Subject: Lifting transfer cart for transformer works

Hello,

We are a young company that equips small transformer factories. Their people wait for the overhead crane whenever a transformer has to go to the next station. We want to offer them a battery-driven lifting transfer cart that runs on the bare floor, without rails, and moves in any direction. It drives under a pallet on legs, lifts it, carries it and sets it down.

The pallets exist. Loaded, they weigh up to 5,000 kg, with the weight near the middle. Their legs leave 2.5 m clear width, and the underside is 670 mm above the floor. It needs flat support over at least 2.2 x 1.8 m. The feet must come 50 mm clear of the floor within 45 seconds, and the load must stay up if the power fails.

The cart must turn on the spot within a 3.5 m circle, do 25 m/min loaded, climb a 5 % ramp and cross floor joints 5 mm high. A shift is twenty trips of 100 m. It charges overnight from a 230 V, 16 A socket. The halls are dry but dusty. On delivery it is lifted off the lorry in slings by a 3.2 t crane.

One person works it, and has to be free to stand wherever the load can be seen. Others will cross its path, so it must react to them, and anyone at any corner must be able to stop it. The stop functions should meet category 3 of EN ISO 13849-1.

We expect to sell 40 a year. The first four have to be in users' hands this autumn, and what we learn there must go into the next ones without writing off tooling. We can pay about EUR 60,000 a cart.

Please tell us what you would build.

Kind regards

The designer's answer:

**Getting under the pallet**

The pallet sets the outline. Its underside is at 670 mm, so I make the lowered deck 600 mm high. A stroke of 150 mm then spends 70 on reaching the pallet and leaves 80 for raising it. The deck is 2500 x 2000 mm, which covers the support area. Side bumpers and lifting eyes stand out further. The eyes are out while the cart works, so it is 2090 mm wide over the bumpers, 205 mm clear of the legs on each side. With the eyes in it is 2218 mm wide, and 141 mm clear. I chamfer the corners by 120 mm, which also gives each a face for a stop button. The furthest point is then √(1250² + 880²) = 1529 mm from the middle, a circle of 3.06 m.

I allow 2.75 t for the cart, so 7.75 t or 76 kN stands on the floor. The 5 % ramp takes 3.8 kN, and rolling at 2 % another 1.5: 5.3 kN of pull.

**Any direction, on a floor with joints**

Four mecanum wheels would do it, but each would put 19 kN on one or two narrow rollers that drop into every joint, and each needs its own drive. Four steered drive wheels roll better, but two are enough. A 3 kW motor of 19 N m through a 48:1 hub gearbox gives 19 x 48 x 0.9 = 820 N m, or 5.5 kN at a 300 mm wheel. Two give 10.9 kN, twice the need. At 1500 rpm they run 29 m/min. So I put one steered unit in each end bay and a twin caster in each corner, which saves four motors, gearboxes and servo drives against the price aim.

Six supports on an uneven floor need springs, or a drive wheel will hang in the air. Each drive unit hangs from a swing plate that two springs press down, with 9 kN on the wheel empty and 330 N more for each mm. Each of the four casters adds about 1 kN a mm. Together that is 4.66 kN/mm, so a 49 kN payload sinks the cart by 10.5 mm, or about 11 with its own weight. A drive wheel then carries about 12.6 kN, and 17 kN at full bump, against 21.6 kN for the tyre and 30 kN for the hub. The ramp asks for a friction of 5.3 / 25.2 = 0.21.

The swing plate's hinge lies only 115 mm above the floor and 350 mm from the steering axis. Pull and braking therefore change the wheel's load by 115 / 350 = 0.33 N per newton.

Turning a loaded wheel on the spot scrubs the tyre: 0.7 x 20 kN x 110 mm / 4 = 385 N m. A 750 W motor with a 35:1 reducer and a 20-tooth pinion on a 135-tooth slewing ring gives 2.4 x 236 x 0.9 = 510 N m, at 76 degrees a second.

The traction motor turns with the wheel and draws 90 A. A slip ring for that is costly. As the wheel also runs backwards, 90 degrees each way covers every heading, so I limit steering to ±140 degrees and use a cable loop. Five chain cables of 9.5 mm lie side by side in a flat tray and roll onto a drum. They need a 71 mm radius in motion (7.5 diameters); the innermost lies at 83 mm on the drum.

**Holding five tonnes up**

A scissor lift folded to 10 degrees would need 56 kN / tan 10° = 318 kN of push to start, and it would fill the bay that the batteries need. Four hydraulic cylinders must be kept level and can creep down. I choose four 50 kN worm screw jacks. Their Tr40x7 thread climbs at 3.5 degrees, below the friction angle of about 6, so the deck stays up without power. Payload and deck are 56 kN, or 14 kN a jack; if only two bear, 28.

One 2 kW motor drives all four through bevel boxes and line shafts in an H, so they can't run out of step. At the cross shaft it gives 6.4 x 10 x 0.87 = 56 N m. With 1 mm of lift a turn at 23 %, that is 80 kN; I count on 75 after the bevel boxes. At 300 rpm the deck rises 5 mm/s.

Jack screws shouldn't take side loads. Four 50 mm posts in bushed housings do. Each hangs in its head by a bonded rubber-like bush, so a seat welded slightly out of square doesn't bind it.

**A frame that can change after the first four**

At 40 a year, with changes expected, patterns and moulds don't pay. The frame is S355 box tube, sawn and welded: 80 x 80 x 6 for the main beams and 60 x 60 x 6 for the posts. A 6 mm wall gives an M6 cover screw one diameter of thread. Bulkheads, seats and pads are laser-cut plate. The deck is two 10 mm plates on 12 mm ribs, with a 100 x 60 x 6 beam over each row of jacks. Skins and covers are laser-cut sheet, folded where needed. A change is a new cutting file.

For energy I take two sealed lead-acid packs of 24 V and 200 Ah, 9.6 kWh together. Twenty trips with empty returns need about 2 kWh, and the controls nearly 1. Lithium would save weight that I don't need to save, at a higher price. A 30 A charger on board refills a flat pack in about 7 hours plus the tail, at 1.4 kW.

The left side holds a gasketed cabinet with touchscreen and buttons; the right side holds the servo drives, cooled by filtered fans. The operator carries a radio transmitter. Motor cables run low beside the batteries, the corners' signal cables high along the sides.

**People in its path**

Every corner has a stop button. Two laser scanners sit at opposite corners under the deck, and seven safety edges cover most of both ends and of the right side, and part of the left. Without the one in the middle of the right side, 780 mm would be bare there. It sits 15 mm higher than its neighbours, on the lower screws of the panel over the servo drives, and comes off before that panel. The edges yield only 18 mm, so anything within 2 m of a scanner slows the cart to 0.1 m/s. I estimate that it then stops in 10 mm; this is to be measured loaded, also down the ramp. Buttons, edges and scanners act on two channels that drop contactor and brakes.

For the crane there are four swivel eyes. They stand out 64 mm beyond the safety edges, so they are unscrewed once the cart is off the lorry, and go back in only for the next lift. If only two sling legs bear, at 30 degrees, each takes 27 / 2 / cos 30° = 15.6 kN, against 44 kN rated. The slings need a spreader to clear the deck.

**Putting it together**

The chassis is welded first. Then come lift train and guides, casters from below, drive units from above, electric panels, batteries, covers and skins, and last the deck. Four lids in the deck uncover its bolts and the threads for a crane's eye bolts. End hatches open the drive bays. Changing a battery means craning the deck off, which I accept for a job every few years.

**Check against the brief**

- Payload 5,000 kg: lift, drive wheels and jacks have the margins above, and each caster carries 1.3 + 11 = 12.3 of its wheels' 23.5 kN, or 1.3 + 19 = 20.3 at full bump. But where the floor leaves one twin to bear alone, 12.3 is over its 11.8 kN: it needs a stronger wheel, or its maker's word that it stands such moments. Frame and deck are to be tested at 1.25 times the load at rest, and at 1.1 times in motion.
- Under the pallet: met, 600 mm high and 2090 wide, or 2218 with the eyes in. Support: met, 2500 x 2000 less the corners.
- Feet clear: met by calculation, 150 - 70 - 11 = 69 mm. Time: met, 30 s for the full stroke.
- Load stays up: met by the thread angle, with the lift motor's brake as well. The jacks have no safety nut, so nobody may work under a raised deck. As a worn thread could still drop it, they need safety nuts before release; whether the longer housings fit has to be worked out.
- Turning circle: met, 3.06 m. Edges and scanners added at the corners, kept within the 45 mm by which the bumpers stand out, make it at most 2 x √(1295² + 1045²) = 3.33 m.
- Speed: the drives give 29 m/min. Loaded, this is to be tested, because the scanners see the pallet's own legs and their fields must blank these out.
- Ramp: met by calculation for the motors, 5.3 of 10.9 kN. Whether a dusty floor gives the friction of 0.21 is to be tested.
- 5 mm joints: met by calculation for the springs with a central load, as the casters keep about 7 mm of travel. An off-centre load eats into that; to be tested. From rest, two casters against a joint need 2 x 12.3 x 35 / 120 + 1.5 = 8.7 of 10.9 kN, and a friction of 0.35, which belongs in the same test.
- Shift and charging: to be tested; I estimate 3 of 9.6 kWh a shift.
- Dust: to be tested.
- Crane: the program's estimate is 2.5 t, but I allow 2.75. Even that leaves 0.45 t for slings and spreader; to be weighed.
- Free-standing operator: met. Each corner has a stop button, but only 231 mm above the floor; reaching it beside a pallet is to be tested. Category 3: not shown. One driver board switches both contactor and brakes, so the effect of each single fault must be worked out, and the stops then tested. Reaction to people in its path: not met. The corners and the middle 780 mm of the left side have no safety edge, the scanners look out half a metre above the floor, their 2 m fields barely reach past the two corners without a scanner, and the gap under the deck is open. So travel and lift run only while a control is held, and a buzzer sounds as the deck sinks. That doesn't protect a bystander. Before release, safety edges must also cover the corners and the middle of the left side, clear of the cabinet's doors; how they are held there has to be worked out. The scanners must sit near the floor, with stop fields that reach well past every corner and past the pallet's legs, which hang outside the edges; whether they see enough behind the legs, and still let the cart drive in under a pallet, is to be tested. One more safety edge, under the deck's rim and lower than its ribs, must stop the deck when it sinks onto an arm. The model has none of these changes yet, nor the jacks' safety nuts.
- Steering cables: at the tightest spot the loop has no margin on its bend radius. It needs an endurance test before the autumn.
- First four this autumn: not shown. The changes still open and the delivery times of the bought parts must first be put into a schedule.
- Price: not costed; parts and working hours have yet to be added up against the EUR 60,000. Two drives instead of four, one lift motor, lead-acid packs, cable loops and tool-free steelwork serve it.

design.py (build123d, millimetres) builds the pieces and their assembly, and ends with product, the parts list, where each made piece names the folder of its shop programs. Its other words: bodies: what moves as one, the first standing still; joins: how the copies of a body hold; joints: a tree, each at 0 in the pose drawn; stops: copies that meet at the end of a range; couples: gears, screws, belts and cables; rolls: how it runs on the floor; springs: their two ends; cables: drawn only; order: each copy with the way it comes from, and how far; show: about six seconds of the product at work; along: threaded on before the wire is fixed; carries: the load of its use; yearly: how many are made in a year; spec: the ratings, loads, sizes and flows of such a product; drives: what moves each axis; tools: tool points with their payload. Part 1 of 5:

FILE: design.py
"""Omnidirectional lifting transfer cart. The front faces -x, the cabinet is in the left side, at -y."""

import math
from functools import cache

from build123d import *


# ---------------------------------------------------------------- sizes: envelope and skin
LENGTH, WIDTH, HEIGHT = 2500, 2000, 600
CHAMFER = 120
STROKE, PAYLOAD = 150, 5000
BODY_LOW, BODY_TOP = 85, 485
SKIN, GUARD = 2, 3  # wall panels; corner covers, hatches, doors and top covers
SEAM = 1
SKIN_X, SKIN_Y = LENGTH / 2 - GUARD, WIDTH / 2 - GUARD  # outer faces of the wall panels
FRAME_X, FRAME_Y, FRAME_TOP = SKIN_X - SKIN, SKIN_Y - SKIN, BODY_TOP - GUARD
BODY_MID = (BODY_LOW + BODY_TOP) / 2
CORNER_LEG, CORNER_LAP, CORNER_SCREW_IN = 120, 35, 12
CORNER_SCREW_Z = (112, BODY_MID, 455)
HATCH_W, HATCH_H, HATCH_OPENING = 700, 300, (640, 236)
HATCH_SCREWS = [(y, BODY_MID + z) for y in (-338, 0, 338) for z in (-142, 142)]
PULL_Y, PULL_Z, PULL_CUT, PULL_STUD = 240, 315, (80, 44), 49
VENT_X, VENT_Z, VENT_L, VENT_W, VENT_PITCH, VENTS = 818, 226, 300, 15, 25, 8
EYE_X, EYE_Z, EYE_D, EYE_BLOCK, EYE_PLATE = 812, 422, 30, 120, (116, 100)
EYE_SCREWS = [(x, z) for x in (-48, 48) for z in (-35, 35)]
EYE_COLLAR, EYE_RING, EYE_HIGH = 65, (60, 108), 114
EYE_SHANK, EYE_SEAT, EYE_JOURNAL, EYE_HEAD, EYE_PLAY = 45, 6, (38, 20), (46, 30), 0.1  # journal and head: diameter, top
EYE_TURNS = (40, 170, 40, 170)  # where the rings rest; a sling turns them into its pull
SLING_ANGLE, SLING_PULL = 30, 16000  # each of four legs from a spreader: degrees from plumb, and newtons at most
SOCKET_X, SOCKET_Z, SOCKET_D = 550, 314, 48
LAMP_PLATE, LAMP_WINDOW, LAMP_PLATE_Z, POCKET_DEEP = (130, 226), (78, 164), 270, 38
LAMP_SCREWS = [(x, y) for x in (-55, 55) for y in (-96, 96)]
LAMP_RISE = 39  # lamp above, stop button below the plate's middle
BUTTON_HOLE = 22.3
BUMPER_Z, BUMPER_H, BUMPER_OUT, BUMPER_RAIL, BUMPER_WALL = 100, 28, 48, 30, 3
END_BUMPER, SIDE_BUMPER, EDGE_CAP = 1514, (390, 1006), 8
LEAD_HOLE, SKIN_LEAD_HOLE, END_LEAD_Y = 8, 10, 200
SCANNER_AT, SCANNER_POST_AT, SCANNER_H, SCANNER_POST_D = (1160, 905), (1150, 850), 49, 12
SCANNER_SCREWS = [(-20, 0), (20, 0)]

# ---------------------------------------------------------------- sizes: chassis
BEAM, POST, LOW_SILL, CAP = 80, 60, 40, 4
TUBE_WALL = 6  # an M6 cover screw engages one diameter
LONG_Y, CROSS_X = 400, 415
POST_X, POST_Y = FRAME_X - POST / 2, FRAME_Y - POST / 2
INNER_X, INNER_Y = FRAME_X - POST, FRAME_Y - POST
BEAM_LOW, BEAM_Z = FRAME_TOP - BEAM, FRAME_TOP - BEAM / 2
POST_H = BEAM_LOW - BODY_LOW
END_POST_Y = WIDTH / 2 - CHAMFER - CORNER_LEG + CORNER_SCREW_IN
SIDE_POST_X = LENGTH / 2 - CHAMFER - CORNER_LEG + CORNER_SCREW_IN
BAY_X, BAY_Y = CROSS_X - POST / 2, LONG_Y - POST / 2  # clear half sizes between the inner posts
SIDE_RAIL = (BAY_X, EYE_X - EYE_BLOCK / 2)
CORNER_RAIL = (EYE_X + EYE_BLOCK / 2, SIDE_POST_X + POST / 2)
SIDE_SILL = (CROSS_X + POST / 2, SIDE_POST_X - POST / 2)
END_SILL = (LONG_Y + POST / 2, END_POST_Y - POST / 2)
SIDE_SILL_X, END_SILL_Y = sum(SIDE_SILL) / 2, sum(END_SILL) / 2
END_BUMPER_SCREWS = (-END_SILL_Y, -300, 0, 300, END_SILL_Y)
SIDE_BUMPER_SCREWS = (SIDE_SILL_X - 220, SIDE_SILL_X + 220)
SERVICE_SCREWS, SERVICE_RAIL_Z = (-300, 0, 300), (BODY_LOW + POST / 2, FRAME_TOP - POST / 2)
SERVICE_LEAD_X = 30  # lead of the safety edge that sits on the service panel's lower screws
TOP_SCREW_X = 1205
CORNER_TOP_SCREWS = [(445, 420), *[(TOP_SCREW_X, y) for y in (430, 745, 775)], *[(x, POST_Y) for x in (1020, 985, 445)]]
END_TOP_SCREWS = [(x, s * y) for x, y in ((435, 330), (TOP_SCREW_X, 370)) for s in (-1, 1)]
SIDE_TOP_SCREWS = [(s * x, y) for x, y in ((380, 420), (402, POST_Y)) for s in (-1, 1)]
MIDDLE_TOP_SCREWS = [(x, y) for x in (-395, 395) for y in (-330, 330)]
WEB, PAD = 12, 20  # thicknesses of webs and of seats
OUTRIGGER_X, CASTER_PAD_Z, SEAT_TOP, BED_TOP, TRAY_TOP, TRAY = 730, 412, 310, 315, 105, 10
BAR_W, BAR_T, BAR_Y, BAR_SCREW_X, PANEL_T = 40, 12, 767, 218, 5
BAR_Z = (BODY_LOW + BAR_W / 2, 265)
TRAY_PLAY, TRAY_LUG, TRAY_LUG_IN = 2, (40, 36), 20
TRAY_SCREWS = [(x, s * (BAY_Y - TRAY_LUG_IN)) for x in (-340, 0, 340) for s in (-1, 1)]
BELLY_Y, BELLY_SCREWS = (BAY_Y + 12, INNER_Y + 15), [(x, y) for x in SERVICE_SCREWS for y in (LONG_Y, BAR_Y)]
AIR_SLOT, AIR_PITCH = (200, 8), 24  # too narrow for a finger
EARTH_Y, EARTH_Z = 860, 324
LANE_Y, LANE_Z, LANE_HOLE = 811, 445, 40  # where the corner cables leave the side bays

# ---------------------------------------------------------------- sizes: deck
DECK_PLATE, EDGE_H, EDGE_W = 10, 25, 20
DECK_UNDER = HEIGHT - DECK_PLATE
LID_X, LID_W, LID_GAP = (410, 720), 220, 1
LID_HANDLES, DECK_EYE_X = [(-110, -80), (110, 80)], 592
DECK_BEAM_W, DECK_BEAM_H, DECK_BEAM_END = 100, 60, 1216
DECK_EYE_W, DECK_EYE_H, DECK_EYE_D, DECK_EYE_THREAD = 40, DECK_BEAM_H - 2, 16, 30  # a tapped block under each lid
RIB_H, RIB_TAPER, RIB_X = 80, 200, (-1000, -LID_X[1], -LID_X[0], 0, *LID_X, 1000)
SLOT_PLAY = 1  # of pieces that slot together for welding
DECK_FOOT, DECK_FOOT_IN = (90, 50, 50), 22  # under the two corners that have no scanner
HEAD_TOP = DECK_UNDER - DECK_BEAM_H - PAD  # underside of the deck's pads
HEAD_LOW = HEAD_TOP - PAD

# ---------------------------------------------------------------- sizes: lift
JACK_X, JACK_Y, GUIDE_X = 505, 650, 650
JACK_LEAD, JACK_RATIO, WORM_OFFSET, JACK_H = 7, 7, 56, 135
SHAFT_Y, SHAFT_Z = JACK_Y + WORM_OFFSET, 370
JACK_FEET = [(x, y) for x in (-45, 45) for y in (-122, 122)]
HEAD_BOLT_Y, HEAD_L, HEAD_W = 76, 190, 70
JACK_HEAD_BOLTS = [(x, y) for x in (-38, 38) for y in (-HEAD_BOLT_Y, HEAD_BOLT_Y)]
GUIDE_HEAD_BOLTS = [(0, -HEAD_BOLT_Y), (0, HEAD_BOLT_Y)]
DECK_EYE_Y = JACK_Y + (DECK_BEAM_W + DECK_EYE_W) / 2  # against the deck beam, between the bolts of the two heads
JACK_SLIDE = 32  # a jack is pushed this far into its coupling
SHAFT_D, SHAFT_PLAY, KEY_W, KEY_L, KEY_SEAT, KEY_RISE, KEY_IN = 20, 0.03, 6, 25, 3.5, 2.8, 14.5
STUB, SHAFT_GAP, BOX, WORM_END = 30, 20, 100, 97
BOX_END = BOX / 2 + STUB
LIFT_MOTOR_Y = SHAFT_Y - 2 * BOX_END - SHAFT_GAP
BOX_FEET = [(x, y) for x in (-63, 63) for y in (-38, 38)]
MOTOR_FEET = [(y, x) for x, y in BOX_FEET]
SIDE_SHAFT = (BOX_END + SHAFT_GAP, JACK_X - WORM_END - SHAFT_GAP)
CROSS_SHAFT = (-SHAFT_Y + BOX_END + SHAFT_GAP, LIFT_MOTOR_Y - BOX_END - SHAFT_GAP)
COUPLING_D, COUPLING_L, COUPLING_GAP, SPIDER_T, SPIDER_BORE, COUPLING_SCREW = 55, 78, 18, 14, 27, 29  # jaw coupling, size 24
GUIDE_D, GUIDE_PLAY, GUIDE_BORE, GUIDE_BUSH_L, GUIDE_THREAD = 50, 0.06, 55, 40, 34
WIPER_D, WIPER = 58, 4
# Each post hangs in its head by a bonded bush, 5 kN a mm. A seat welded 5 mrad out of square costs 0.75 mm and 3.8 kN sideways.
MOUNT_D, MOUNT_CORE, MOUNT_FLOAT, GUIDE_WASHER_D, GUIDE_WASHER = 50, 26, 1, 62, 10
JACK_COLLAR, BELLOWS_D, BELLOWS_FOLDS = 56, (70, 100), 10
JACK_KEY_W, JACK_KEY_R, JACK_KEY_PLAY = 10, 15, 0.1  # a key in the housing's top runs in a way along the screw, and keeps it from turning
HOUSING_D, HOUSING_L, HOUSING_SPIGOT, HOUSING_FLANGE_D, HOUSING_FLANGE, HOUSING_PCD = 72, 150, 30, 120, 15, 98
HOUSING_LOW = SEAT_TOP - HOUSING_SPIGOT
GUIDE_LOW = HOUSING_LOW - STROKE
GUIDE_L = HEAD_LOW - MOUNT_FLOAT - GUIDE_LOW
STOP_DISC_D, STOP_DISC, FLAG_D, FLAG_T = 66, 12, 96, 6
FLAG_LOW = GUIDE_LOW - STOP_DISC - FLAG_T
SWITCH_NOSE, SWITCH_GAP, SWITCH_EARLY, SWITCH_SET = 25, 2.5, 1, 5  # each trips 1 before the hard stop, and can be set by 5 either way
SENSOR_PLATE, SENSOR_Z = 6, (FLAG_LOW + SWITCH_EARLY, FLAG_LOW + FLAG_T + STROKE - SWITCH_EARLY)
SENSOR_PLATE_Y = JACK_Y - FLAG_D / 2 - SWITCH_GAP - SWITCH_NOSE + SENSOR_PLATE / 2

# ---------------------------------------------------------------- sizes: steered drive units
DRIVE_X, WHEEL_D, WHEEL_W, WHEEL_RATIO, STEER_RANGE = 830, 300, 110, 48, 140
CARRIER_LOW, SWING_LOW, REGISTER, REGISTER_PLAY = 330, 390, 2, 0.1
CARRIER_TOP, SWING_TOP = CARRIER_LOW + PAD, SWING_LOW + PAD
MODULE, RING_TEETH, PINION_TEETH, SENSE_TEETH, SENSE_SHIFT, BACKLASH = 2.5, 135, 20, 15, 0.3, 0.2
RING_INNER_PCD, RING_OUTER_PCD, RING_INNER_D, RING_OUTER_D, RING_BOLTS, RING_TEETH_LOW = 230, 300, 264, 324, 8, 360
PINION_R = MODULE * (RING_TEETH + PINION_TEETH) / 2
SENSE_R = MODULE * ((RING_TEETH + SENSE_TEETH) / 2 + SENSE_SHIFT)
PINION_ANGLE = -90
SENSE_ANGLE = PINION_ANGLE - 17 * 360 / RING_TEETH
PINION_LOW, PINION_HUB_D, PINION_HUB, PINION_FACE, PINION_BORE, QUENCH_R = 343, 40, 16, 28, 19, 0.5
SENSE_LOW, SENSE_HUB_D, SENSE_HUB, SENSE_FACE, SENSE_BORE = 350, 26, 14, 16, 10
STEER_PILOT, STEER_PCD, STEER_FLANGE, ENCODER_PILOT, ENCODER_PCD, ENCODER_FLANGE = 70, 100, 18, 50, 66, 10
SWING_HOLE, CARRIER_WINDOW = 160, ((55, 122), (-30, 30), 5)  # the cables pass the window ahead of the tyre
TRIM_WALL, TRIM_LIP = 2, 8
LOOP_CABLE, LOOP_PITCH, FIXED_BEND, MOVED_BEND = 9.5, 10, 38, 76  # five chain cables side by side, and their radii at rest and in motion
CLAMP, CLAMP_SCREW_Y, CLAMP_WAYS = (20, 84, 36), 33, [LOOP_PITCH * k for k in range(-2, 3)]
LOOP_W = LOOP_PITCH * len(CLAMP_WAYS)
LOOP_DISC, LOOP_GUIDE, LOOP_LID, LOOP_HOLE, DISC_SLEEVE_D = 12, 15, 1.5, SWING_HOLE - 4, 10
LOOP_X, LOOP_Y = (-348, 170), (-350, 230)  # the loop's tray; the lid's two walls stand at the first of each
LOOP_SCREWS, LID_RELIEF = [(-220, 200), (148, 120), (148, -110), (148, -270)], 6
LOOP_LOW = SWING_TOP + LOOP_DISC
LOOP_TOP = LOOP_LOW + LOOP_GUIDE
LOOP_Z, UNDER_Z = SWING_TOP + CLAMP[2] / 2, CARRIER_LOW - CLAMP[2] / 2
DRUM_R, DRUM_T, DRUM_LOW, DRUM_HORN, DRUM_WINDOW_X = 78, 10, LOOP_LOW + 2, 7, -50
FENCE_R = DRUM_R + LOOP_W + DRUM_HORN + 3
SCROLL_R = FIXED_BEND + CLAMP_WAYS[-1]  # the middle of the drum's channel
SCROLL_Y = DRUM_R + LOOP_W / 2 - SCROLL_R
BIGHT_Y, RAMP_X = -265, (72, 113)  # the middle cable: the tip of its U with the wheel straight, and its slope through the carrier
FIXED_CLAMP, LOW_CLAMP_X, POST_CLAMP_X, POST_CLAMP_Y = (-285, 245), 150, -CLAMP[0] / 2, SCROLL_Y - SCROLL_R
CABLE_POST_LOW, CABLE_POST_Y, CABLE_POST_ARCH = CARRIER_TOP - REGISTER, (-57, 72), (56, 18)
CABLE_POST_SCREWS, DRUM_SCREWS = [(0, -42), (0, 42)], [(0, 42), (0, 62)]
LIMIT_R, PEG_ANGLE, SWITCH_ANGLE, STOP_POST_D, STOP_POST_L = 245, 28, 35, 24, 32  # a switch trips at 142 degrees, a peg stops at 146
GEAR_GUARD_R, GEAR_GUARD_H = 226, 32
JUNCTION_AT, JUNCTION_L = (-190, 55), 100
UPRIGHT_Y, UPRIGHT_W, UPRIGHT_DROP, HUB_PILOT, HUB_PCD, HUB_SINK, HUB_SINK_D = 65, 230, 95, 110, 150, 11, 18
MOTOR_PCD, MOTOR_FLANGE, MOTOR_L, BRAKE_PCD, BRAKE_L, BRAKE_FLANGE = 200, 16, 170, 112, 48.4, 6
MOTOR_Y = UPRIGHT_Y + PAD
RIM_PCD, RIM_WEB = 186, (-5, 10)
GUSSET_W, GUSSET_H = 80, 140
HINGE_X, HINGE_Y, HINGE_Z = -350, 280, 115  # below the axle: a newton of pull or braking moves only 0.33 N of wheel load
EAR, EAR_R, EAR_TOP, EAR_BEARING_D, LUG_R = 25, 31, (-325, 0), 42, 25
EAR_KNEE_X, EAR_KNEE_R, EAR_TAIL = -180, 60, (30, 10)  # the leg runs out in a tapered tail, which spreads a sideways pull into the plate
EAR_BORE = EAR_BEARING_D - 0.04  # the bearing is pressed in
PIN_D, PIN_PLAY, PIN_BUSH_D, PIN_GRIP, PIN_HEAD_D, PIN_HEAD, PIN_TAIL = 20, 0.05, 23, 67, 48, 4, 2
PIN_SCREW = [(-18, 0)]  # through the head: it keeps the pin in, and from turning in its lugs
SWING_X, SWING_WAIST, SWING_RANGE = (-335, 280), (-285, 240), (-3.5, 4)  # the wheel drops 21 and rises 24
ROD_X, ROD_Y, ROD_L, ROD_SLOT = 250, 310, 340, (32, 24)
DRIVE_SPRING = dict(wire=12, outer=90, active_coils=8, free_length=225, fitted_length=185)  # 9 kN on the wheel, and 330 N more a mm
SEAT_D, ROD_SEAT_T, ROD_SEAT_SPIGOT_D, ROD_SEAT_SPIGOT, ROD_SEAT_BORE = 90, 10, 64, 8, 21
STOP_TUBE_D, STOP_TUBE_WALL, SPRING_CUP = 38, 8, (92, 112, 8)
(DROOP_SIN, BUMP_SIN), (DROOP_COS, BUMP_COS) = ([f(math.radians(a)) for a in SWING_RANGE] for f in (math.sin, math.cos))
BRACKET_TOP = HINGE_Z + (SWING_X[1] - HINGE_X) * DROOP_SIN + (SWING_LOW - HINGE_Z) * DROOP_COS  # the swing plate lands here
BRACKET_LOW = BRACKET_TOP - PAD
DRIVE_SPRING_LOW = BRACKET_LOW - DRIVE_SPRING["fitted_length"]
STOP_TUBE_X = ROD_X + math.sqrt(STOP_TUBE_D ** 2 - ROD_SLOT[1] ** 2) / 2  # where the tube's rim meets the bracket at full bump
STOP_TUBE_L = HINGE_Z + (BRACKET_LOW - HINGE_Z - (STOP_TUBE_X - HINGE_X) * BUMP_SIN) / BUMP_COS - DRIVE_SPRING_LOW - ROD_SEAT_SPIGOT

# ---------------------------------------------------------------- sizes: casters
CASTER_X, CASTER_Y, CASTER_WHEEL_D, TRAIL, CASTER_HUB, CASTER_HUB_Y = 965, 690, 250, 50, 70, 42
FORK_LOW = 320
FORK_TOP = FORK_LOW + PAD
SWIVEL_TOP_BOLTS = [(x, y) for x in (-80, 80) for y in (-80, 80)]
SWIVEL_LOW_BOLTS = [(x, y) for x in (-75, 75) for y in (-34, 34)]
PIVOT_X, FORK_BAR_X, CASTER_SPRING_X, ARM_RANGE = -115, -160, 130, 6.5  # the wheels rise 19
ARM_X, ARM_H, ARM_T, ARM_STEP_X, ARM_TAIL_TOP = (-172, 166), 80, 40, 83, -11  # the spring stands on the lowered tail
BOSS_D, BOSS_L, ARM_BUSH_L, ARM_BUSH_FLANGE, FORK_GAP = 40, 107, 20, 1.5, 111.5  # the pivot is wide, for a load on one twin alone
FORK_BAR_D, BUMP_POST_D, FORK_PIN_HOLE, BOSS_HOLE = 20, 36, 20.1, BOSS_D + 0.2
FORK_W = FORK_GAP + 2 * WEB
AXLE_D, AXLE_COLLAR_D, AXLE_THREAD, SEAT_PLAY = 35, 47, 26, 0.05
PEG_D, PEG_L, CASTER_SEAT_D, CASTER_SEAT_T, CASTER_SEAT_SPIGOT_D, CASTER_SEAT_SPIGOT = 16, 12, 80, 6, 49, 14
CASTER_SPRING_LOW = CASTER_WHEEL_D / 2 + ARM_TAIL_TOP + CASTER_SEAT_T
CASTER_SPRING = dict(wire=17, outer=85, active_coils=6, free_length=196,  # 1.3 kN on the twins, and 1000 N more a mm
                     fitted_length=FORK_LOW - CASTER_SEAT_T - CASTER_SPRING_LOW)
AXLE_WASHER_D, AXLE_WASHER = 46, 5

# ---------------------------------------------------------------- sizes: cabinet and electrics
CABINET_W, DOOR_X, DOOR_H, DOOR_LAP, MIDDLE_LAP = 770, 370, 354, 10, 16
GASKET_W, GASKET_T, DOOR_GAP, TONGUE = 8, 3, 2, (14, 330, 1.5)  # the lock's cam squeezes the foam by a third
DOOR_Y, DOOR_OPENING = SKIN_Y + DOOR_GAP, (SEAM + MIDDLE_LAP, DOOR_X - DOOR_LAP)  # the leaves' inner face; the frame's openings
HOOD_W, HOOD_Z, HOOD_FLANGE, HOOD_SCREW_Z = 760, (86, 481), 32, (160, 410)
HOOD_SCREW_X = DOOR_OPENING[1] - 5  # a straight driver reaches them through the openings
PANEL_Y = BAR_Y + BAR_T / 2 + PANEL_T  # face of the mounting panels
CONSOLE_X, CONSOLE_Z, CONSOLE_W, CONSOLE_H, CONSOLE_LEAN, CONSOLE_DEEP = -187, 288, 310, 260, 10, 12
CONSOLE_SLOPE = CONSOLE_H / math.cos(math.radians(CONSOLE_LEAN))
CONSOLE_TOP_DEEP = CONSOLE_DEEP + CONSOLE_H * math.tan(math.radians(CONSOLE_LEAN))
SCREEN_AT, SCREEN_CUT = (-28, 20), (192, 138)  # cut-out of a 7 inch panel
BUTTON_X, BUTTON_ROW = 115, -92
BUTTONS = [(BUTTON_X, 80 - 33 * k) for k in range(5)]
CONSOLE_STOP_AT, KEY_SWITCH_AT, SELECTOR_AT, BUZZER_AT = [(x, BUTTON_ROW) for x in (BUTTON_X, -83, -13, 41)]
LOCK_X, LOCK_Z, LOCK_D, LOCK_FLAT, LOCK_TURN, LOCK_PEG = 47, 275, 22, 20, -90, 30
DOOR_HINGE_D, DOOR_HINGE_OFF, DOOR_HINGE_Z, DOOR_SWING = 8, 4.5, (165, 405), 115
PLUG_AT, PLUG, PLUG_STUD = (-190, 137), (26, 110, 24), 6  # the console's leads meet in it: x and z, size, holes
# Mounting panels: x and z of each unit's middle.
UNIT_LUG, UNIT_BASE = 7, 3
RAIL_AT, RAIL_L, RAIL_SCREWS = (181, 350), 330, (-150, 0, 150)
PLC_X, RELAY_X, CONVERTER_X, RECEIVER_X = 85, 172, 232, 308
BOARD_AT, BOARD, BOARD_T, BOARD_STAND = (150, 190), (120, 80), 1.6, 7
BOARD_HOLES, BOARD_TERMINALS = [(x, y) for x in (-55, 55) for y in (-35, 35)], (-35, 4, 40)  # terminals: inputs, outputs, supply
TERMINAL = (110, 44, 50)
LANE_TERMINAL_X = 276
CONSOLE_TERMINALS = [(-210, 190, 90), (-66, 238, 0), (-66, 378, 0)]  # x, z, turn
CHARGER_AT, CHARGER = (-210, 188), (260, 110, 110)
CHARGER_SCREWS = [(x, y) for x in (-105, 105) for y in (-42, 42)]
TRUNK_Z, TRUNK_HOLE = 170, 50
CABLE_WAY = ((-352, 352), (148, 214), 15)  # window in the power panel: x, z, corner radius
UNIT_LOW, UNIT_HIGH = 235, 370
TRACTION_DRIVE_X, STEER_DRIVE_X, LIFT_DRIVE_X = 330, 260, 165
FUSE_X, IO_X, ISOLATOR_X, BRAKE_TERMINAL_X, CONTACTOR_X = 100, 35, -48, -118, -179
BIG_DRIVE, SMALL_DRIVE, IO_MODULE = [(w, UNIT_HIGH - UNIT_LOW, d) for w, d in ((70, 140), (50, 120), (70, 90))]
ISOLATOR, CONTACTOR, MAIN_FUSE, CHARGE_FUSE, BUSBAR = (70, 90, 95), (60, 90, 105), (40, 56, 45), (30, 36, 45), (160, 60, 110)
SWITCH_Z, MAIN_FUSE_Z, CHARGE_FUSE_Z, BUSBAR_Z = UNIT_LOW + ISOLATOR[1] / 2, UNIT_LOW + MAIN_FUSE[1] / 2, 342, 420
HANDLE_RISE, HANDLE_SHAFT, HANDLE_SOCKET = 22, 8, 20  # the isolator's shaft, above its middle
FAN_AT, FAN, FAN_CUT, FAN_DEEP, FAN_STUDS = (270, 225), 150, 125, 45, [(x, y) for x in (-68, 68) for y in (-68, 68)]
ANTENNA_AT, ANTENNA_D = (125, 385), 16
BATTERY_X, BATTERY, BATTERY_FOOT = 195, (310, 640, 260), 10
BATTERY_PLUS, BATTERY_MINUS = (80, 170), (130, 260)  # x and z of the rear pack's sockets; the front pack is the same, turned round
BATTERY_FEET = [(x, y) for x in (-28, 28) for y in (-340, 340)]
DUCT_W, DUCT_H, DUCT_L, DUCT_T, DUCT_SCREWS = 60, 45, 560, 1.5, (-220, 220)
REMOTE_AT, REMOTE, REMOTE_CASE, REMOTE_BAND, REMOTE_GUARD = (-912, -930), (222, 130), 62, 31, 62

PITCH = {3: 0.5, 4: 0.7, 5: 0.8, 6: 1, 8: 1.25, 10: 1.5, 12: 1.75, 16: 2, 20: 2.5, 30: 3.5}
CLEAR = {3: 3.4, 4: 4.5, 5: 5.5, 6: 6.6, 8: 9, 10: 11, 12: 13.5, 16: 17.5}
CLINCH = {6: (8.7, 11, 4)}  # self-clinching nuts: hole, body, height
SKIN_HOLE, LEAD_IN = 7, 0.5
CORNERS = [(-1, -1), (1, -1), (1, 1), (-1, 1)]  # front left, rear left, rear right, front right
BOTH = (-1, 1)
STANDING = (Align.CENTER, Align.CENTER, Align.MIN)
HANGING = (Align.CENTER, Align.CENTER, Align.MAX)
UP, DOWN = (0, 0, 1), (0, 0, -1)


# ---------------------------------------------------------------- features that many pieces share
def at(x, y, z, up=UP, along=None):
    """A place whose z axis points `up` and whose x axis points `along`."""
    return Plane((x, y, z), x_dir=along or ((0, 1, 0) if abs(up[0]) > 0.9 else (1, 0, 0)), z_dir=up).location


def polar(radius, angle):
    return radius * math.cos(math.radians(angle)), radius * math.sin(math.radians(angle))


def bolt_circle(pcd, count, first=None):
    return [polar(pcd / 2, (180 / count if first is None else first) + 360 * k / count) for k in range(count)]


def moved(points, x, y):
    return [(x + u, y + v) for u, v in points]


def span(ends):
    return ends[1] - ends[0]


def circles(points, d):
    """Round holes in the open sketch."""
    with Locations(*points):
        Circle(d / 2, mode=Mode.SUBTRACT)


def window(xs, ys, radius, mode=Mode.SUBTRACT):
    """A rectangle between two x and two y in the open sketch."""
    with Locations((sum(xs) / 2, sum(ys) / 2)):
        RectangleRounded(span(xs), span(ys), radius, mode=mode) if radius else Rectangle(span(xs), span(ys), mode=mode)


def barrel(d, low, high, x=0, y=0, mode=Mode.ADD):
    """An upright cylinder in the open part."""
    with Locations((x, y, low)):
        Cylinder(d / 2, high - low, align=STANDING, mode=mode)


def block(xs, ys, zs, mode=Mode.ADD):
    with Locations((sum(xs) / 2, sum(ys) / 2, sum(zs) / 2)):
        Box(span(xs), span(ys), span(zs), mode=mode)


def bores(points, d, low, high):
    for x, y in points:
        barrel(d, low, high, x, y, Mode.SUBTRACT)


def seat_bore(d, low, high):
    """A central bore or pocket with a lead-in at its upper mouth."""
    bores([(0, 0)], d, low, high)
    with Locations((0, 0, high)):
        Cone(d / 2, d / 2 + LEAD_IN, LEAD_IN, align=HANGING, mode=Mode.SUBTRACT)


def wall_holes(places, d, depth):
    """Holes that enter at each place, against its z axis."""
    with Locations(*places):
        Cylinder(d / 2, depth, align=HANGING, mode=Mode.SUBTRACT)


def drilled_holes(places, d, depth):
    """Blind holes of that full depth, with the point of a 118 degree drill."""
    wall_holes(places, d, depth)
    with Locations(*[p * Pos(0, 0, -depth) for p in places]):
        Cone(0, d / 2, 0.3 * d, align=HANGING, mode=Mode.SUBTRACT)


def core_size(d):
    return round(d - PITCH[d] + 0.01, 1)


def tapped_holes(places, d, depth):
    """Blind threads; the core hole runs three pitches further."""
    drilled_holes(places, core_size(d), depth + 3 * PITCH[d])
    wall_holes(places, d, depth)


def box_section(w, h, wall):
    with BuildSketch() as section:
        RectangleRounded(w, h, 1.5 * wall)
        RectangleRounded(w - 2 * wall, h - 2 * wall, 0.5 * wall, mode=Mode.SUBTRACT)
    return section.sketch


def folded_section(points, t, radius):
    """Section of a sheet whose inner face follows the points, turning left at each bend."""
    corners = [Vector(*p) for p in points]
    rights = [(b - a).normalized().cross(Vector(0, 0, 1)) for a, b in zip(corners, corners[1:])]
    outer = [p + (m + n) * (t / (1 + m.dot(n))) for p, m, n in zip(corners, rights[:1] + rights, rights + rights[-1:])]
    with BuildSketch() as section:
        with BuildLine():
            FilletPolyline(*corners, radius=radius)
            FilletPolyline(*outer, radius=radius + t)
            Line(corners[0], outer[0])
            Line(corners[-1], outer[-1])
        make_face()
    return section.sketch


def gear_section(teeth, shift=0.0, first=0.0):
    """Involute spur teeth of MODULE at 20 degrees; one tooth points to the angle `first`."""
    pitch_r, pressure = MODULE * teeth / 2, math.radians(20)
    base_r, tip_r, root_r = pitch_r * math.cos(pressure), pitch_r + MODULE * (1 + shift), pitch_r - MODULE * (1.25 - shift)
    thick = MODULE * (math.pi / 2 + 2 * shift * math.tan(pressure)) - BACKLASH

    def half(r):
        a = math.acos(min(base_r / r, 1))
        return math.degrees(thick / (2 * pitch_r) + math.tan(pressure) - pressure - math.tan(a) + a)

    foot_r = max(base_r, root_r)
    flank = [(r, half(r)) for r in (foot_r, (2 * foot_r + tip_r) / 3, tip_r)]
    root = half(root_r)
    with BuildLine() as tooth:
        for s in BOTH:
            ThreePointArc(*[polar(r, s * a) for r, a in flank])
            if foot_r > root_r:
                Line(polar(foot_r, s * root), polar(root_r, s * root))
        Line(polar(tip_r, -flank[2][1]), polar(tip_r, flank[2][1]))
        Line(polar(root_r, root), polar(root_r, 360 / teeth - root))
    return Face(Wire([edge.rotate(Axis.Z, first + 360 * k / teeth) for k in range(teeth) for edge in tooth.edges()]))


def revolved(profile):
    """A round piece from its half section, given as (radius, z)."""
    with BuildPart() as piece:
        with BuildSketch(Plane.XZ):
            Polygon(*profile, align=None)
        revolve(axis=Axis.Z)
    return piece.part


def bar_profile(d, low, high, edge=1):
    r = d / 2
    return [(0, low), (r - edge, low), (r, low + edge), (r, high - edge), (r - edge, high), (0, high)]


def ring_profile(inner, outer, low, high):
    return [(inner / 2, low), (outer / 2, low), (outer / 2, high), (inner / 2, high)]


# ---------------------------------------------------------------- chassis
def chassis_tube(length, w, h, top=(), outer=(), inner=(), under=(), leads=()):
    """A box tube along x; its outer face looks to +y. M6 threads: top and under (x, y), outer and inner (x, z). Leads pass both walls."""
    with BuildPart() as tube:
        extrude(Plane.YZ * box_section(w, h, TUBE_WALL), amount=length / 2, both=True)
        threads = [at(x, y, s * h / 2, (0, 0, s)) for s, face in ((1, top), (-1, under)) for x, y in face]
        threads += [at(x, s * w / 2, z, (0, s, 0)) for s, face in ((1, outer), (-1, inner)) for x, z in face]
        if threads:
            wall_holes(threads, 6, TUBE_WALL + 1)
        if leads:
            wall_holes([at(x, w / 2, z, (0, 1, 0)) for x, z in leads], LEAD_HOLE, w)
    return tube.part


def make_long_beam():
    holes = [(s * x, y - LONG_Y) for x, y in (CORNER_TOP_SCREWS[0], SIDE_TOP_SCREWS[1]) for s in BOTH]
    return chassis_tube(2 * INNER_X, BEAM, BEAM, top=holes)


def make_cross_beam():
    holes = [(y, x - CROSS_X) for x, y in END_TOP_SCREWS[:2] + MIDDLE_TOP_SCREWS[2:]]
    return chassis_tube(2 * LONG_Y - BEAM, BEAM, BEAM, top=holes)


def make_end_beam():
    top = [(s * y, x - POST_X) for x, y in CORNER_TOP_SCREWS[1:4] + END_TOP_SCREWS[3:] for s in BOTH]
    outer = [(s * END_POST_Y, CORNER_SCREW_Z[2] - BEAM_Z) for s in BOTH] + [(y, z - BEAM_Z) for y, z in HATCH_SCREWS if z > BODY_MID]
    return chassis_tube(2 * END_POST_Y + POST, POST, BEAM, top, outer)


def make_side_rail():
    return chassis_tube(span(SIDE_RAIL), POST, BEAM,
                        top=[(x - sum(SIDE_RAIL) / 2, 0) for x, y in (CORNER_TOP_SCREWS[6], SIDE_TOP_SCREWS[3])])


def make_corner_rail():
    mid = sum(CORNER_RAIL) / 2
    side = [(SIDE_POST_X - mid, CORNER_SCREW_Z[2] - BEAM_Z)]  # tapped in both walls, so that it fits all four corners
    return chassis_tube(span(CORNER_RAIL), POST, BEAM, [(x - mid, 0) for x, _ in CORNER_TOP_SCREWS[4:6]], side, side)


def make_service_rail():
    return chassis_tube(2 * BAY_X, POST, POST, outer=[(x, 0) for x in SERVICE_SCREWS],
                        leads=[(SERVICE_LEAD_X, 0)])  # only the lower rail needs it, but both are alike


def make_inner_post():
    return chassis_tube(POST_H, POST, POST)


def make_wall_post():
    return chassis_tube(POST_H, POST, POST, outer=[(BODY_MID - BODY_LOW - POST_H / 2, 0)])


def make_corner_post():
    return chassis_tube(POST_H, POST, POST, outer=[(z - BODY_LOW - POST_H / 2, 0) for z in CORNER_SCREW_Z[:2]])


def make_sill():
    return chassis_tube(2 * BAY_Y, POST, POST)


def make_middle_sill():
    return chassis_tube(2 * BAY_X, POST, POST, under=[(x, 0) for x in SERVICE_SCREWS])


def make_hatch_sill():
    mid = BODY_LOW + BEAM / 2
    outer = [(y, z - mid) for y, z in HATCH_SCREWS if z < BODY_MID] + [(y, BUMPER_Z - mid) for y in END_BUMPER_SCREWS[1:4]]
    return chassis_tube(2 * BAY_Y, POST, BEAM, outer=outer, leads=[(s * END_LEAD_Y, BUMPER_Z - mid) for s in BOTH])


def make_end_sill():
    return chassis_tube(span(END_SILL), POST, LOW_SILL, outer=[(0, BUMPER_Z - BODY_LOW - LOW_SILL / 2)])


def make_side_sill():
    z = BUMPER_Z - BODY_LOW - LOW_SILL / 2
    return chassis_tube(span(SIDE_SILL), POST, LOW_SILL, outer=[(x - SIDE_SILL_X, z) for x in SIDE_BUMPER_SCREWS], leads=[(0, z)])


def make_rail_cap():
    with BuildPart() as cap:
        with BuildSketch():
            RectangleRounded(POST - 2 * TUBE_WALL - SLOT_PLAY, BEAM - 2 * TUBE_WALL - SLOT_PLAY, TUBE_WALL / 2)
        extrude(amount=CAP)
    return cap.part


def make_eye_block():
    with BuildPart() as eye_block:
        Box(EYE_BLOCK, POST, EYE_BLOCK)
        wall_holes([at(0, POST / 2, 0, (0, 1, 0))], EYE_D, POST)  # M30 for a swivel eye bolt, which seats on this face
        tapped_holes([at(x, POST / 2, z, (0, 1, 0)) for x, z in EYE_SCREWS], 6, 14)
    return eye_block.part


def make_bulkhead():
    post, beam = LONG_Y + POST / 2, LONG_Y + BEAM / 2
    with BuildPart() as web:
        with BuildSketch():
            Polygon((post, BODY_LOW), (INNER_Y, BODY_LOW), (INNER_Y, FRAME_TOP), (beam, FRAME_TOP), (beam, BEAM_LOW), (post, BEAM_LOW),
                    align=None)
            circles([(SHAFT_Y, SHAFT_Z)], 80)
            circles([(LANE_Y, LANE_Z)], LANE_HOLE)
            circles([(EARTH_Y, EARTH_Z)], 6)  # earth point
            window((490, 745), (140, 250), 25)  # cable way
        extrude(amount=WEB)
    return web.part


def make_outrigger():
    beam = LONG_Y + BEAM / 2
    with BuildPart() as web:
        with BuildSketch():
            Polygon((beam, FRAME_TOP), (beam, BEAM_LOW), (510, 260), (820, 260), (870, BEAM_LOW), (INNER_Y, BEAM_LOW), (INNER_Y, FRAME_TOP),
                    align=None)
            circles([(SHAFT_Y, SHAFT_Z)], 60)  # the line shaft is fed in here
        extrude(amount=WEB)
    return web.part


def make_jack_seat():
    with BuildPart() as seat:
        with BuildSketch():
            window((CROSS_X + WEB / 2, OUTRIGGER_X - WEB / 2), (JACK_Y - 148, JACK_Y + 148), 0, Mode.ADD)
            with Locations((JACK_X + JACK_SLIDE / 2, JACK_Y)):
                SlotCenterToCenter(JACK_SLIDE, 64, mode=Mode.SUBTRACT)
            circles([(GUIDE_X, JACK_Y)], HOUSING_D + 1.5)
            circles(moved(JACK_FEET, JACK_X, JACK_Y), 16)
            circles(moved(bolt_circle(HOUSING_PCD, 4, 0), GUIDE_X, JACK_Y), 10)
        extrude(amount=PAD)
    return seat.part


def make_caster_pad():
    x0, y0, x1, y1 = OUTRIGGER_X + WEB / 2, LONG_Y + BEAM / 2, FRAME_X - 10, FRAME_Y - 10
    end, side = END_POST_Y + POST / 2, CORNER_RAIL[1]
    with BuildPart() as pad:
        with BuildSketch():
            Polygon((x0, y0), (INNER_X, y0), (INNER_X, end), (x1, end), (x1, y1 - 115), (x1 - 115, y1), (side, y1), (side, INNER_Y),
                    (x0, INNER_Y), align=None)
            circles(moved(SWIVEL_TOP_BOLTS, CASTER_X, CASTER_Y), CLEAR[16])
            circles([(CASTER_X, CASTER_Y)], 80)
            circles([SCANNER_AT], 30)
        extrude(amount=PAD)
    return pad.part


def make_motor_bed():
    half = CROSS_X - WEB / 2
    with BuildPart() as bed:
        with BuildSketch():
            window((-half, half), (LIFT_MOTOR_Y - 82, BAR_Y - BAR_T / 2), 0, Mode.ADD)
            window((130, 330), (605, 700), 20)
            window((-330, -130), (520, 700), 20)
            circles(moved(BOX_FEET, 0, SHAFT_Y) + moved(MOTOR_FEET, 0, LIFT_MOTOR_Y), 10)
        extrude(amount=WEB)
    return bed.part


def make_box_bed():
    with BuildPart() as bed:
        with BuildSketch():
            Rectangle(2 * CROSS_X - WEB, 2 * (BAR_Y - BAR_T / 2 - SHAFT_Y))
            circles(BOX_FEET, 10)
        extrude(amount=WEB)
    return bed.part


def make_panel_bar():
    with BuildPart() as bar:
        Box(2 * CROSS_X - WEB, BAR_T, BAR_W)
        wall_holes([at(s * BAR_SCREW_X, BAR_T / 2, 0, (0, 1, 0)) for s in BOTH], 8, BAR_T)
        tapped_holes([at(x, 0, -BAR_W / 2, DOWN) for x in SERVICE_SCREWS], 6, 14)
    return bar.part


def make_battery_tray():
    with BuildPart() as tray:
        with BuildSketch():
            RectangleRounded(2 * (BAY_X - TRAY_PLAY), 2 * (BAY_Y - TRAY_PLAY), 10)
            circles(TRAY_SCREWS, CLEAR[10] + 1)
            with GridLocations(2 * BATTERY_X, 300, 2, 2):
                RectangleRounded(200, 220, 30, mode=Mode.SUBTRACT)
            circles([p for s in BOTH for p in moved(BATTERY_FEET, s * BATTERY_X, 0)], 10)
            circles([(0, y) for y in DUCT_SCREWS], 6)
        extrude(amount=TRAY)
    return tray.part


def make_tray_lug():
    wide, long = TRAY_LUG
    with BuildPart() as lug:
        with BuildSketch():
            window((-wide / 2, wide / 2), (TRAY_LUG_IN - long, TRAY_LUG_IN), 0, Mode.ADD)
            circles([(0, 0)], 10)
        extrude(amount=WEB)
    return lug.part


def air_slots(y, rows):
    with Locations((0, y)):
        with GridLocations(AIR_SLOT[0] + 40, AIR_PITCH, 3, rows):
            SlotOverall(*AIR_SLOT, mode=Mode.SUBTRACT)


def make_belly_plate():
    """Shuts a side bay against splashes and hands; cooling air passes through its slots, and the fans' air leaves by them."""
    with BuildPart() as plate:
        with BuildSketch():
            window((-CROSS_X, CROSS_X), BELLY_Y, 5, Mode.ADD)
            air_slots(JACK_Y, 4)
            circles(BELLY_SCREWS, SKIN_HOLE)
        extrude(amount=SKIN)
    return plate.part


def make_hinge_lug():
    root = DRIVE_X + HINGE_X - CROSS_X - POST / 2
    with BuildPart() as lug:
        with BuildSketch():
            Circle(LUG_R)
            window((-root, 0), (-LUG_R, LUG_R), 0, Mode.ADD)
            circles([(0, 0)], PIN_D)
            circles(PIN_SCREW, 6)
        extrude(amount=PAD)
    return lug.part


def make_spring_bracket():
    x, far, half = DRIVE_X + ROD_X, FRAME_X - 12, SPRING_CUP[1] / 2 + 8
    with BuildPart() as bracket:
        with BuildSketch():
            Polygon((x - half, ROD_Y - half + 20), (x - half + 20, ROD_Y - half), (x + half, ROD_Y - half), (far, BAY_Y - 70), (far, BAY_Y),
                    (INNER_X, BAY_Y), (INNER_X, BAY_Y + 50), (x + 30, BAY_Y + 50), (x - half, ROD_Y + half - 10), align=None)
            with Locations((x, ROD_Y)):
                SlotCenterToCenter(*ROD_SLOT, mode=Mode.SUBTRACT)  # the rod swings in it
        extrude(amount=PAD)
    return bracket.part


def make_spring_cup():
    inner, outer, high = SPRING_CUP
    with BuildPart() as cup:
        with BuildSketch():
            Circle(outer / 2)
            circles([(0, 0)], inner)
        extrude(amount=high)
    return cup.part


def make_sensor_plate():
    with BuildPart() as plate:
        with BuildSketch():
            window((-20, 20), (SENSOR_Z[0] - 20, SEAT_TOP - PAD), 0, Mode.ADD)
            with Locations(*[(0, z) for z in SENSOR_Z]):
                SlotCenterToCenter(2 * SWITCH_SET, 13, rotation=90, mode=Mode.SUBTRACT)
        extrude(amount=SENSOR_PLATE)
    return plate.part


# ---------------------------------------------------------------- deck
def make_deck_plate():
    x, y = LENGTH / 2, WIDTH / 2
    with BuildPart() as plate:
        with BuildSketch():  # two halves with a ground seam, as the laser's table is 1500 wide
            Polygon((-x, 0), (x, 0), (x, y - CHAMFER), (x - CHAMFER, y), (CHAMFER - x, y), (-x, y - CHAMFER), align=None)
            with GridLocations(sum(LID_X), 0, 2, 1):
                with Locations((0, JACK_Y)):
                    RectangleRounded(span(LID_X), LID_W, 6, mode=Mode.SUBTRACT)
        extrude(amount=DECK_PLATE)
    return plate.part


def make_deck_lid():
    with BuildPart() as lid:
        with BuildSketch():
            RectangleRounded(span(LID_X) - 2 * LID_GAP, LID_W - 2 * LID_GAP, 6 - LID_GAP)
            circles(LID_HANDLES, 8)  # two M8 screws go in to lift it
        extrude(amount=DECK_PLATE)
    return lid.part


def make_deck_beam():
    return chassis_tube(2 * DECK_BEAM_END, DECK_BEAM_W, DECK_BEAM_H)


def make_beam_cap():
    with BuildPart() as cap:
        with BuildSketch():
            RectangleRounded(DECK_BEAM_W - TUBE_WALL, DECK_BEAM_H - TUBE_WALL, TUBE_WALL)
        extrude(amount=CAP)
    return cap.part


def rib_outline(half):
    return [(-half, 0), (-half, -EDGE_H), (RIB_TAPER - half, -RIB_H), (half - RIB_TAPER, -RIB_H), (half, -EDGE_H), (half, 0)]


def make_cross_rib():
    with BuildPart() as rib:
        with BuildSketch():
            Polygon(*rib_outline(WIDTH / 2 - EDGE_W), align=None)
            with GridLocations(2 * JACK_Y, 0, 2, 1):
                Rectangle(DECK_BEAM_W + SLOT_PLAY, 2 * DECK_BEAM_H, mode=Mode.SUBTRACT)
            Rectangle(WEB + SLOT_PLAY, RIB_H, mode=Mode.SUBTRACT)
        extrude(amount=WEB)
    return rib.part


def make_centre_rib():
    with BuildPart() as rib:
        with BuildSketch():
            Polygon(*rib_outline(LENGTH / 2 - EDGE_W), align=None)
            with Locations(*[(x, -RIB_H) for x in RIB_X]):
                Rectangle(WEB + SLOT_PLAY, RIB_H, mode=Mode.SUBTRACT)
        extrude(amount=WEB)
    return rib.part


EDGE_MITRE = 22.5
EDGE_LENGTHS = {"side": LENGTH - 2 * CHAMFER, "end": WIDTH - 2 * CHAMFER, "corner": CHAMFER * math.sqrt(2)}


def edge_bar(length):
    """A flat bar along x, mitred at both ends; its outer face looks to +y."""
    short = length / 2 - EDGE_W * math.tan(math.radians(EDGE_MITRE))
    with BuildPart() as bar:
        with BuildSketch():
            Polygon((-short, -EDGE_W / 2), (short, -EDGE_W / 2), (length / 2, EDGE_W / 2), (-length / 2, EDGE_W / 2), align=None)
        extrude(amount=EDGE_H / 2, both=True)
    return bar.part


def make_side_edge_bar():
    return edge_bar(EDGE_LENGTHS["side"])


def make_end_edge_bar():
    return edge_bar(EDGE_LENGTHS["end"])


def make_corner_edge_bar():
    return edge_bar(EDGE_LENGTHS["corner"])

def make_deck_foot():
    with BuildPart() as foot:
        Box(*DECK_FOOT)
    return foot.part


def make_deck_pad():
    with BuildPart() as pad:
        with BuildSketch():
            window((LID_X[0] + WEB / 2, LID_X[1] - WEB / 2), (JACK_Y - LID_W / 2, JACK_Y + LID_W / 2), 0, Mode.ADD)
            circles(moved(JACK_HEAD_BOLTS, JACK_X, JACK_Y) + moved(GUIDE_HEAD_BOLTS, GUIDE_X, JACK_Y), CLEAR[16])
            circles([(GUIDE_X, JACK_Y)], GUIDE_WASHER_D + 6)
        extrude(amount=PAD)
    return pad.part


def make_deck_eye_block():
    """Takes one of the eye bolts by which a crane lifts the deck, high enough for its ring to turn over the beam."""
    with BuildPart() as eye_block:
        Box(DECK_EYE_W, DECK_EYE_W, DECK_EYE_H, align=STANDING)
        tapped_holes([at(0, 0, DECK_EYE_H)], DECK_EYE_D, DECK_EYE_THREAD)  # DIN 580 M16: shank 27, collar 35, ring 63
    return eye_block.part


# ---------------------------------------------------------------- skins and covers
def vent_slots(x):
    with Locations((x, VENT_Z)):
        with GridLocations(0, VENT_PITCH, 1, VENTS):
            SlotOverall(VENT_L, VENT_W, mode=Mode.SUBTRACT)


def make_end_panel():
    half = END_POST_Y - CORNER_SCREW_IN + CORNER_LAP
    with BuildPart() as panel:
        with BuildSketch():
            window((-half, half), (BODY_LOW, BODY_TOP), 1, Mode.ADD)
            with Locations((0, BODY_MID)):
                RectangleRounded(*HATCH_OPENING, 10, mode=Mode.SUBTRACT)
            circles([(s * END_POST_Y, z) for s in BOTH for z in CORNER_SCREW_Z] + [(s * LONG_Y, BODY_MID) for s in BOTH], SKIN_HOLE)
            circles(HATCH_SCREWS + [(y, BUMPER_Z) for y in END_BUMPER_SCREWS], SKIN_HOLE)
            circles([(s * END_LEAD_Y, BUMPER_Z) for s in BOTH], SKIN_LEAD_HOLE)
        extrude(amount=SKIN)
    return panel.part


def make_side_panel(socket=False):
    with BuildPart() as panel:
        with BuildSketch():
            window((CABINET_W / 2 + SEAM, SIDE_POST_X - CORNER_SCREW_IN + CORNER_LAP), (BODY_LOW, BODY_TOP), 1, Mode.ADD)
            vent_slots(VENT_X)
            circles([(SIDE_POST_X, z) for z in CORNER_SCREW_Z] + [(CROSS_X, BODY_MID)], SKIN_HOLE)
            circles(moved(EYE_SCREWS, EYE_X, EYE_Z) + [(x, BUMPER_Z) for x in SIDE_BUMPER_SCREWS], SKIN_HOLE)
            circles([(EYE_X, EYE_Z)], EYE_COLLAR + 3)
            circles([(SIDE_SILL_X, BUMPER_Z)], SKIN_LEAD_HOLE)
            if socket:
                circles([(SOCKET_X, SOCKET_Z)], SOCKET_D + 0.5)
        extrude(amount=SKIN)
    return panel.part


def make_socket_panel():
    return make_side_panel(socket=True)


FANS, HANDLE_AT = [(s * FAN_AT[0], FAN_AT[1]) for s in BOTH], (ISOLATOR_X, SWITCH_Z + HANDLE_RISE)


def make_service_panel():  # over the servo drives
    with BuildPart() as panel:
        with BuildSketch():
            window((-CABINET_W / 2, CABINET_W / 2), (BODY_LOW, BODY_TOP), 1, Mode.ADD)
            with Locations(*FANS):
                RectangleRounded(FAN_CUT, FAN_CUT, 2, mode=Mode.SUBTRACT)
                circles(FAN_STUDS, CLEAR[4])
            circles([HANDLE_AT], BUTTON_HOLE)
            circles([ANTENNA_AT], ANTENNA_D + 0.3)
            circles([(x, z) for x in SERVICE_SCREWS for z in SERVICE_RAIL_Z], SKIN_HOLE)
            circles([(SERVICE_LEAD_X, SERVICE_RAIL_Z[0])], SKIN_LEAD_HOLE)
        extrude(amount=SKIN)
    return panel.part


CORNER_BEND_R = 3
CORNER_SETBACK = GUARD * math.tan(math.radians(22.5))
CORNER_HALF, CORNER_WING = CHAMFER / math.sqrt(2) - CORNER_SETBACK, CORNER_LEG - CORNER_SETBACK  # along the inner face
CORNER_CUT = (LAMP_WINDOW[0] + 14, LAMP_WINDOW[1] + 14)


def make_corner_cover():
    """The chamfer's outer face lies on z = 0; y is the height above the floor."""
    wing, screw = CORNER_WING / math.sqrt(2), (CORNER_LEG - CORNER_SCREW_IN) / math.sqrt(2)
    inner = [(CORNER_HALF + wing, -GUARD - wing), (CORNER_HALF, -GUARD), (-CORNER_HALF, -GUARD), (-CORNER_HALF - wing, -GUARD - wing)]
    with BuildPart() as cover:
        extrude(Plane.XZ.offset(-BODY_LOW) * folded_section(inner, GUARD, CORNER_BEND_R), amount=BODY_TOP - BODY_LOW, dir=(0, 1, 0))
        with BuildSketch():
            with Locations((0, LAMP_PLATE_Z)):
                RectangleRounded(*CORNER_CUT, 4)
                with Locations(*LAMP_SCREWS):
                    Circle(CLINCH[6][0] / 2)
        extrude(amount=-GUARD, mode=Mode.SUBTRACT)
        wall_holes([at(s * (CHAMFER / math.sqrt(2) + screw), z, -screw, (s, 0, 1), (0, 1, 0)) for s in BOTH for z in CORNER_SCREW_Z],
                   SKIN_HOLE, GUARD)
    return cover.part


def make_lamp_plate():
    with BuildPart() as plate:
        with BuildSketch():
            RectangleRounded(*LAMP_PLATE, 8)
            Rectangle(*LAMP_WINDOW, mode=Mode.SUBTRACT)
            circles(LAMP_SCREWS, CLEAR[6])
        extrude(amount=SKIN)
    return plate.part


def make_lamp_pocket():
    """A channel whose floor's front face lies on z = 0."""
    half = LAMP_WINDOW[0] / 2
    with BuildPart() as pocket:
        extrude(Plane.XZ * folded_section([(-half, POCKET_DEEP), (-half, 0), (half, 0), (half, POCKET_DEEP)], SKIN, SKIN),
                amount=LAMP_WINDOW[1] / 2, both=True)
        bores([(0, s * LAMP_RISE) for s in BOTH], BUTTON_HOLE, -SKIN, 0)
    return pocket.part


def make_pocket_end():
    half = LAMP_WINDOW[0] / 2 + SKIN
    with BuildPart() as end:
        with BuildSketch() as flat:
            window((-half, half), (-SKIN, POCKET_DEEP), 0, Mode.ADD)
            fillet(flat.vertices().group_by(Axis.Y)[0], 2 * SKIN)
        extrude(amount=SKIN)
    return end.part


def make_hatch():
    with BuildPart() as hatch:
        with BuildSketch():
            with Locations((0, BODY_MID)):
                RectangleRounded(HATCH_W, HATCH_H + 2, 6)
            circles(HATCH_SCREWS, CLEAR[6])
            with Locations(*[(s * PULL_Y, PULL_Z) for s in BOTH]):
                RectangleRounded(PULL_CUT[0] + 1, PULL_CUT[1] + 1, 3, mode=Mode.SUBTRACT)
                circles([(s * PULL_STUD, 0) for s in BOTH], CLEAR[4])
        extrude(amount=GUARD)
    return hatch.part


def make_eye_plate():
    with BuildPart() as plate:
        with BuildSketch():
            RectangleRounded(*EYE_PLATE, 10)
            circles([(0, 0)], EYE_COLLAR + 2)
            circles(EYE_SCREWS, CLEAR[6])
        extrude(amount=GUARD)
    return plate.part


TOP_X, TOP_Y, TOP_SLOT = FRAME_X - SEAM / 2, FRAME_Y - SEAM / 2, BELLOWS_D[1] + 10


def make_corner_top(scanner=False):
    x0, y0, cut = CROSS_X + SEAM / 2, LONG_Y + SEAM / 2, CHAMFER - 5
    with BuildPart() as top:
        with BuildSketch():
            Polygon((x0, y0), (TOP_X, y0), (TOP_X, TOP_Y - cut), (TOP_X - cut, TOP_Y), (x0, TOP_Y), align=None)
            with Locations((x0, JACK_Y)):  # slides in round jack and guide
                SlotCenterToCenter(2 * (GUIDE_X - x0), TOP_SLOT, mode=Mode.SUBTRACT)
            circles(CORNER_TOP_SCREWS, SKIN_HOLE)
            if scanner:
                circles(moved(SCANNER_SCREWS, *SCANNER_AT) + [SCANNER_POST_AT], CLEAR[6])
                circles([SCANNER_AT], 16)
        extrude(amount=GUARD)
    return top.part


def make_scanner_top():
    return make_corner_top(scanner=True)


def top_cover(xs, ys, screws, vented=False):
    with BuildPart() as top:
        with BuildSketch():
            window(xs, ys, 2, Mode.ADD)
            circles(screws, SKIN_HOLE)
            if vented:
                air_slots(0, 4)  # the batteries' gas leaves here
        extrude(amount=GUARD)
    return top.part


def make_end_top():
    return top_cover((CROSS_X + SEAM / 2, TOP_X), (SEAM / 2 - LONG_Y, LONG_Y - SEAM / 2), END_TOP_SCREWS)


def make_side_top():
    return top_cover((SEAM / 2 - CROSS_X, CROSS_X - SEAM / 2), (LONG_Y + SEAM / 2, TOP_Y), SIDE_TOP_SCREWS)


def make_middle_top():
    return top_cover((SEAM / 2 - CROSS_X, CROSS_X - SEAM / 2), (SEAM / 2 - LONG_Y, LONG_Y - SEAM / 2), MIDDLE_TOP_SCREWS, vented=True)


def make_scanner_hood():
    post = tuple(p - q for p, q in zip(SCANNER_POST_AT, SCANNER_AT))
    with BuildPart() as hood:
        with BuildSketch():
            Circle(41)
            SlotCenterPoint(tuple(v / 2 for v in post), post, 26)
            circles([post], CLEAR[6])
        extrude(amount=GUARD)
    return hood.part


def make_scanner_post():
    with BuildPart() as post:
        barrel(SCANNER_POST_D, 0, SCANNER_H)
        tapped_holes([at(0, 0, SCANNER_H), at(0, 0, 0, DOWN)], 6, 13)
    return post.part


BUMPER_LIP = 2
BUMPER_SECTION = [(y, s * z) for s in BOTH for y, z in [
    (0, BUMPER_H / 2), (BUMPER_RAIL, BUMPER_H / 2), (BUMPER_RAIL, BUMPER_H / 2 - BUMPER_WALL - BUMPER_LIP),
    (BUMPER_RAIL - BUMPER_WALL, BUMPER_H / 2 - BUMPER_WALL - BUMPER_LIP),
    (BUMPER_RAIL - BUMPER_WALL, BUMPER_H / 2 - BUMPER_WALL), (BUMPER_WALL, BUMPER_H / 2 - BUMPER_WALL)][::-s]]


def bumper_rail(ends, screws, leads):
    """A lipped aluminium rail along x, with its back on y = 0."""
    with BuildPart() as rail:
        with BuildSketch(Plane.YZ.offset(ends[0])):
            Polygon(*BUMPER_SECTION, align=None)
        extrude(amount=span(ends))
        wall_holes([at(x, 0, 0, (0, -1, 0)) for x in screws], CLEAR[6], BUMPER_WALL)
        wall_holes([at(x, 0, 0, (0, -1, 0)) for x in leads], SKIN_LEAD_HOLE, BUMPER_WALL)
    return rail.part


def make_end_bumper_rail():
    half = END_BUMPER / 2 - EDGE_CAP - SEAM
    return bumper_rail((-half, half), END_BUMPER_SCREWS, (-END_LEAD_Y, END_LEAD_Y))


def make_side_bumper_rail():
    return bumper_rail(SIDE_BUMPER, SIDE_BUMPER_SCREWS, [SIDE_SILL_X])


MIDDLE_BUMPER = (-CABINET_W / 2, CABINET_W / 2)
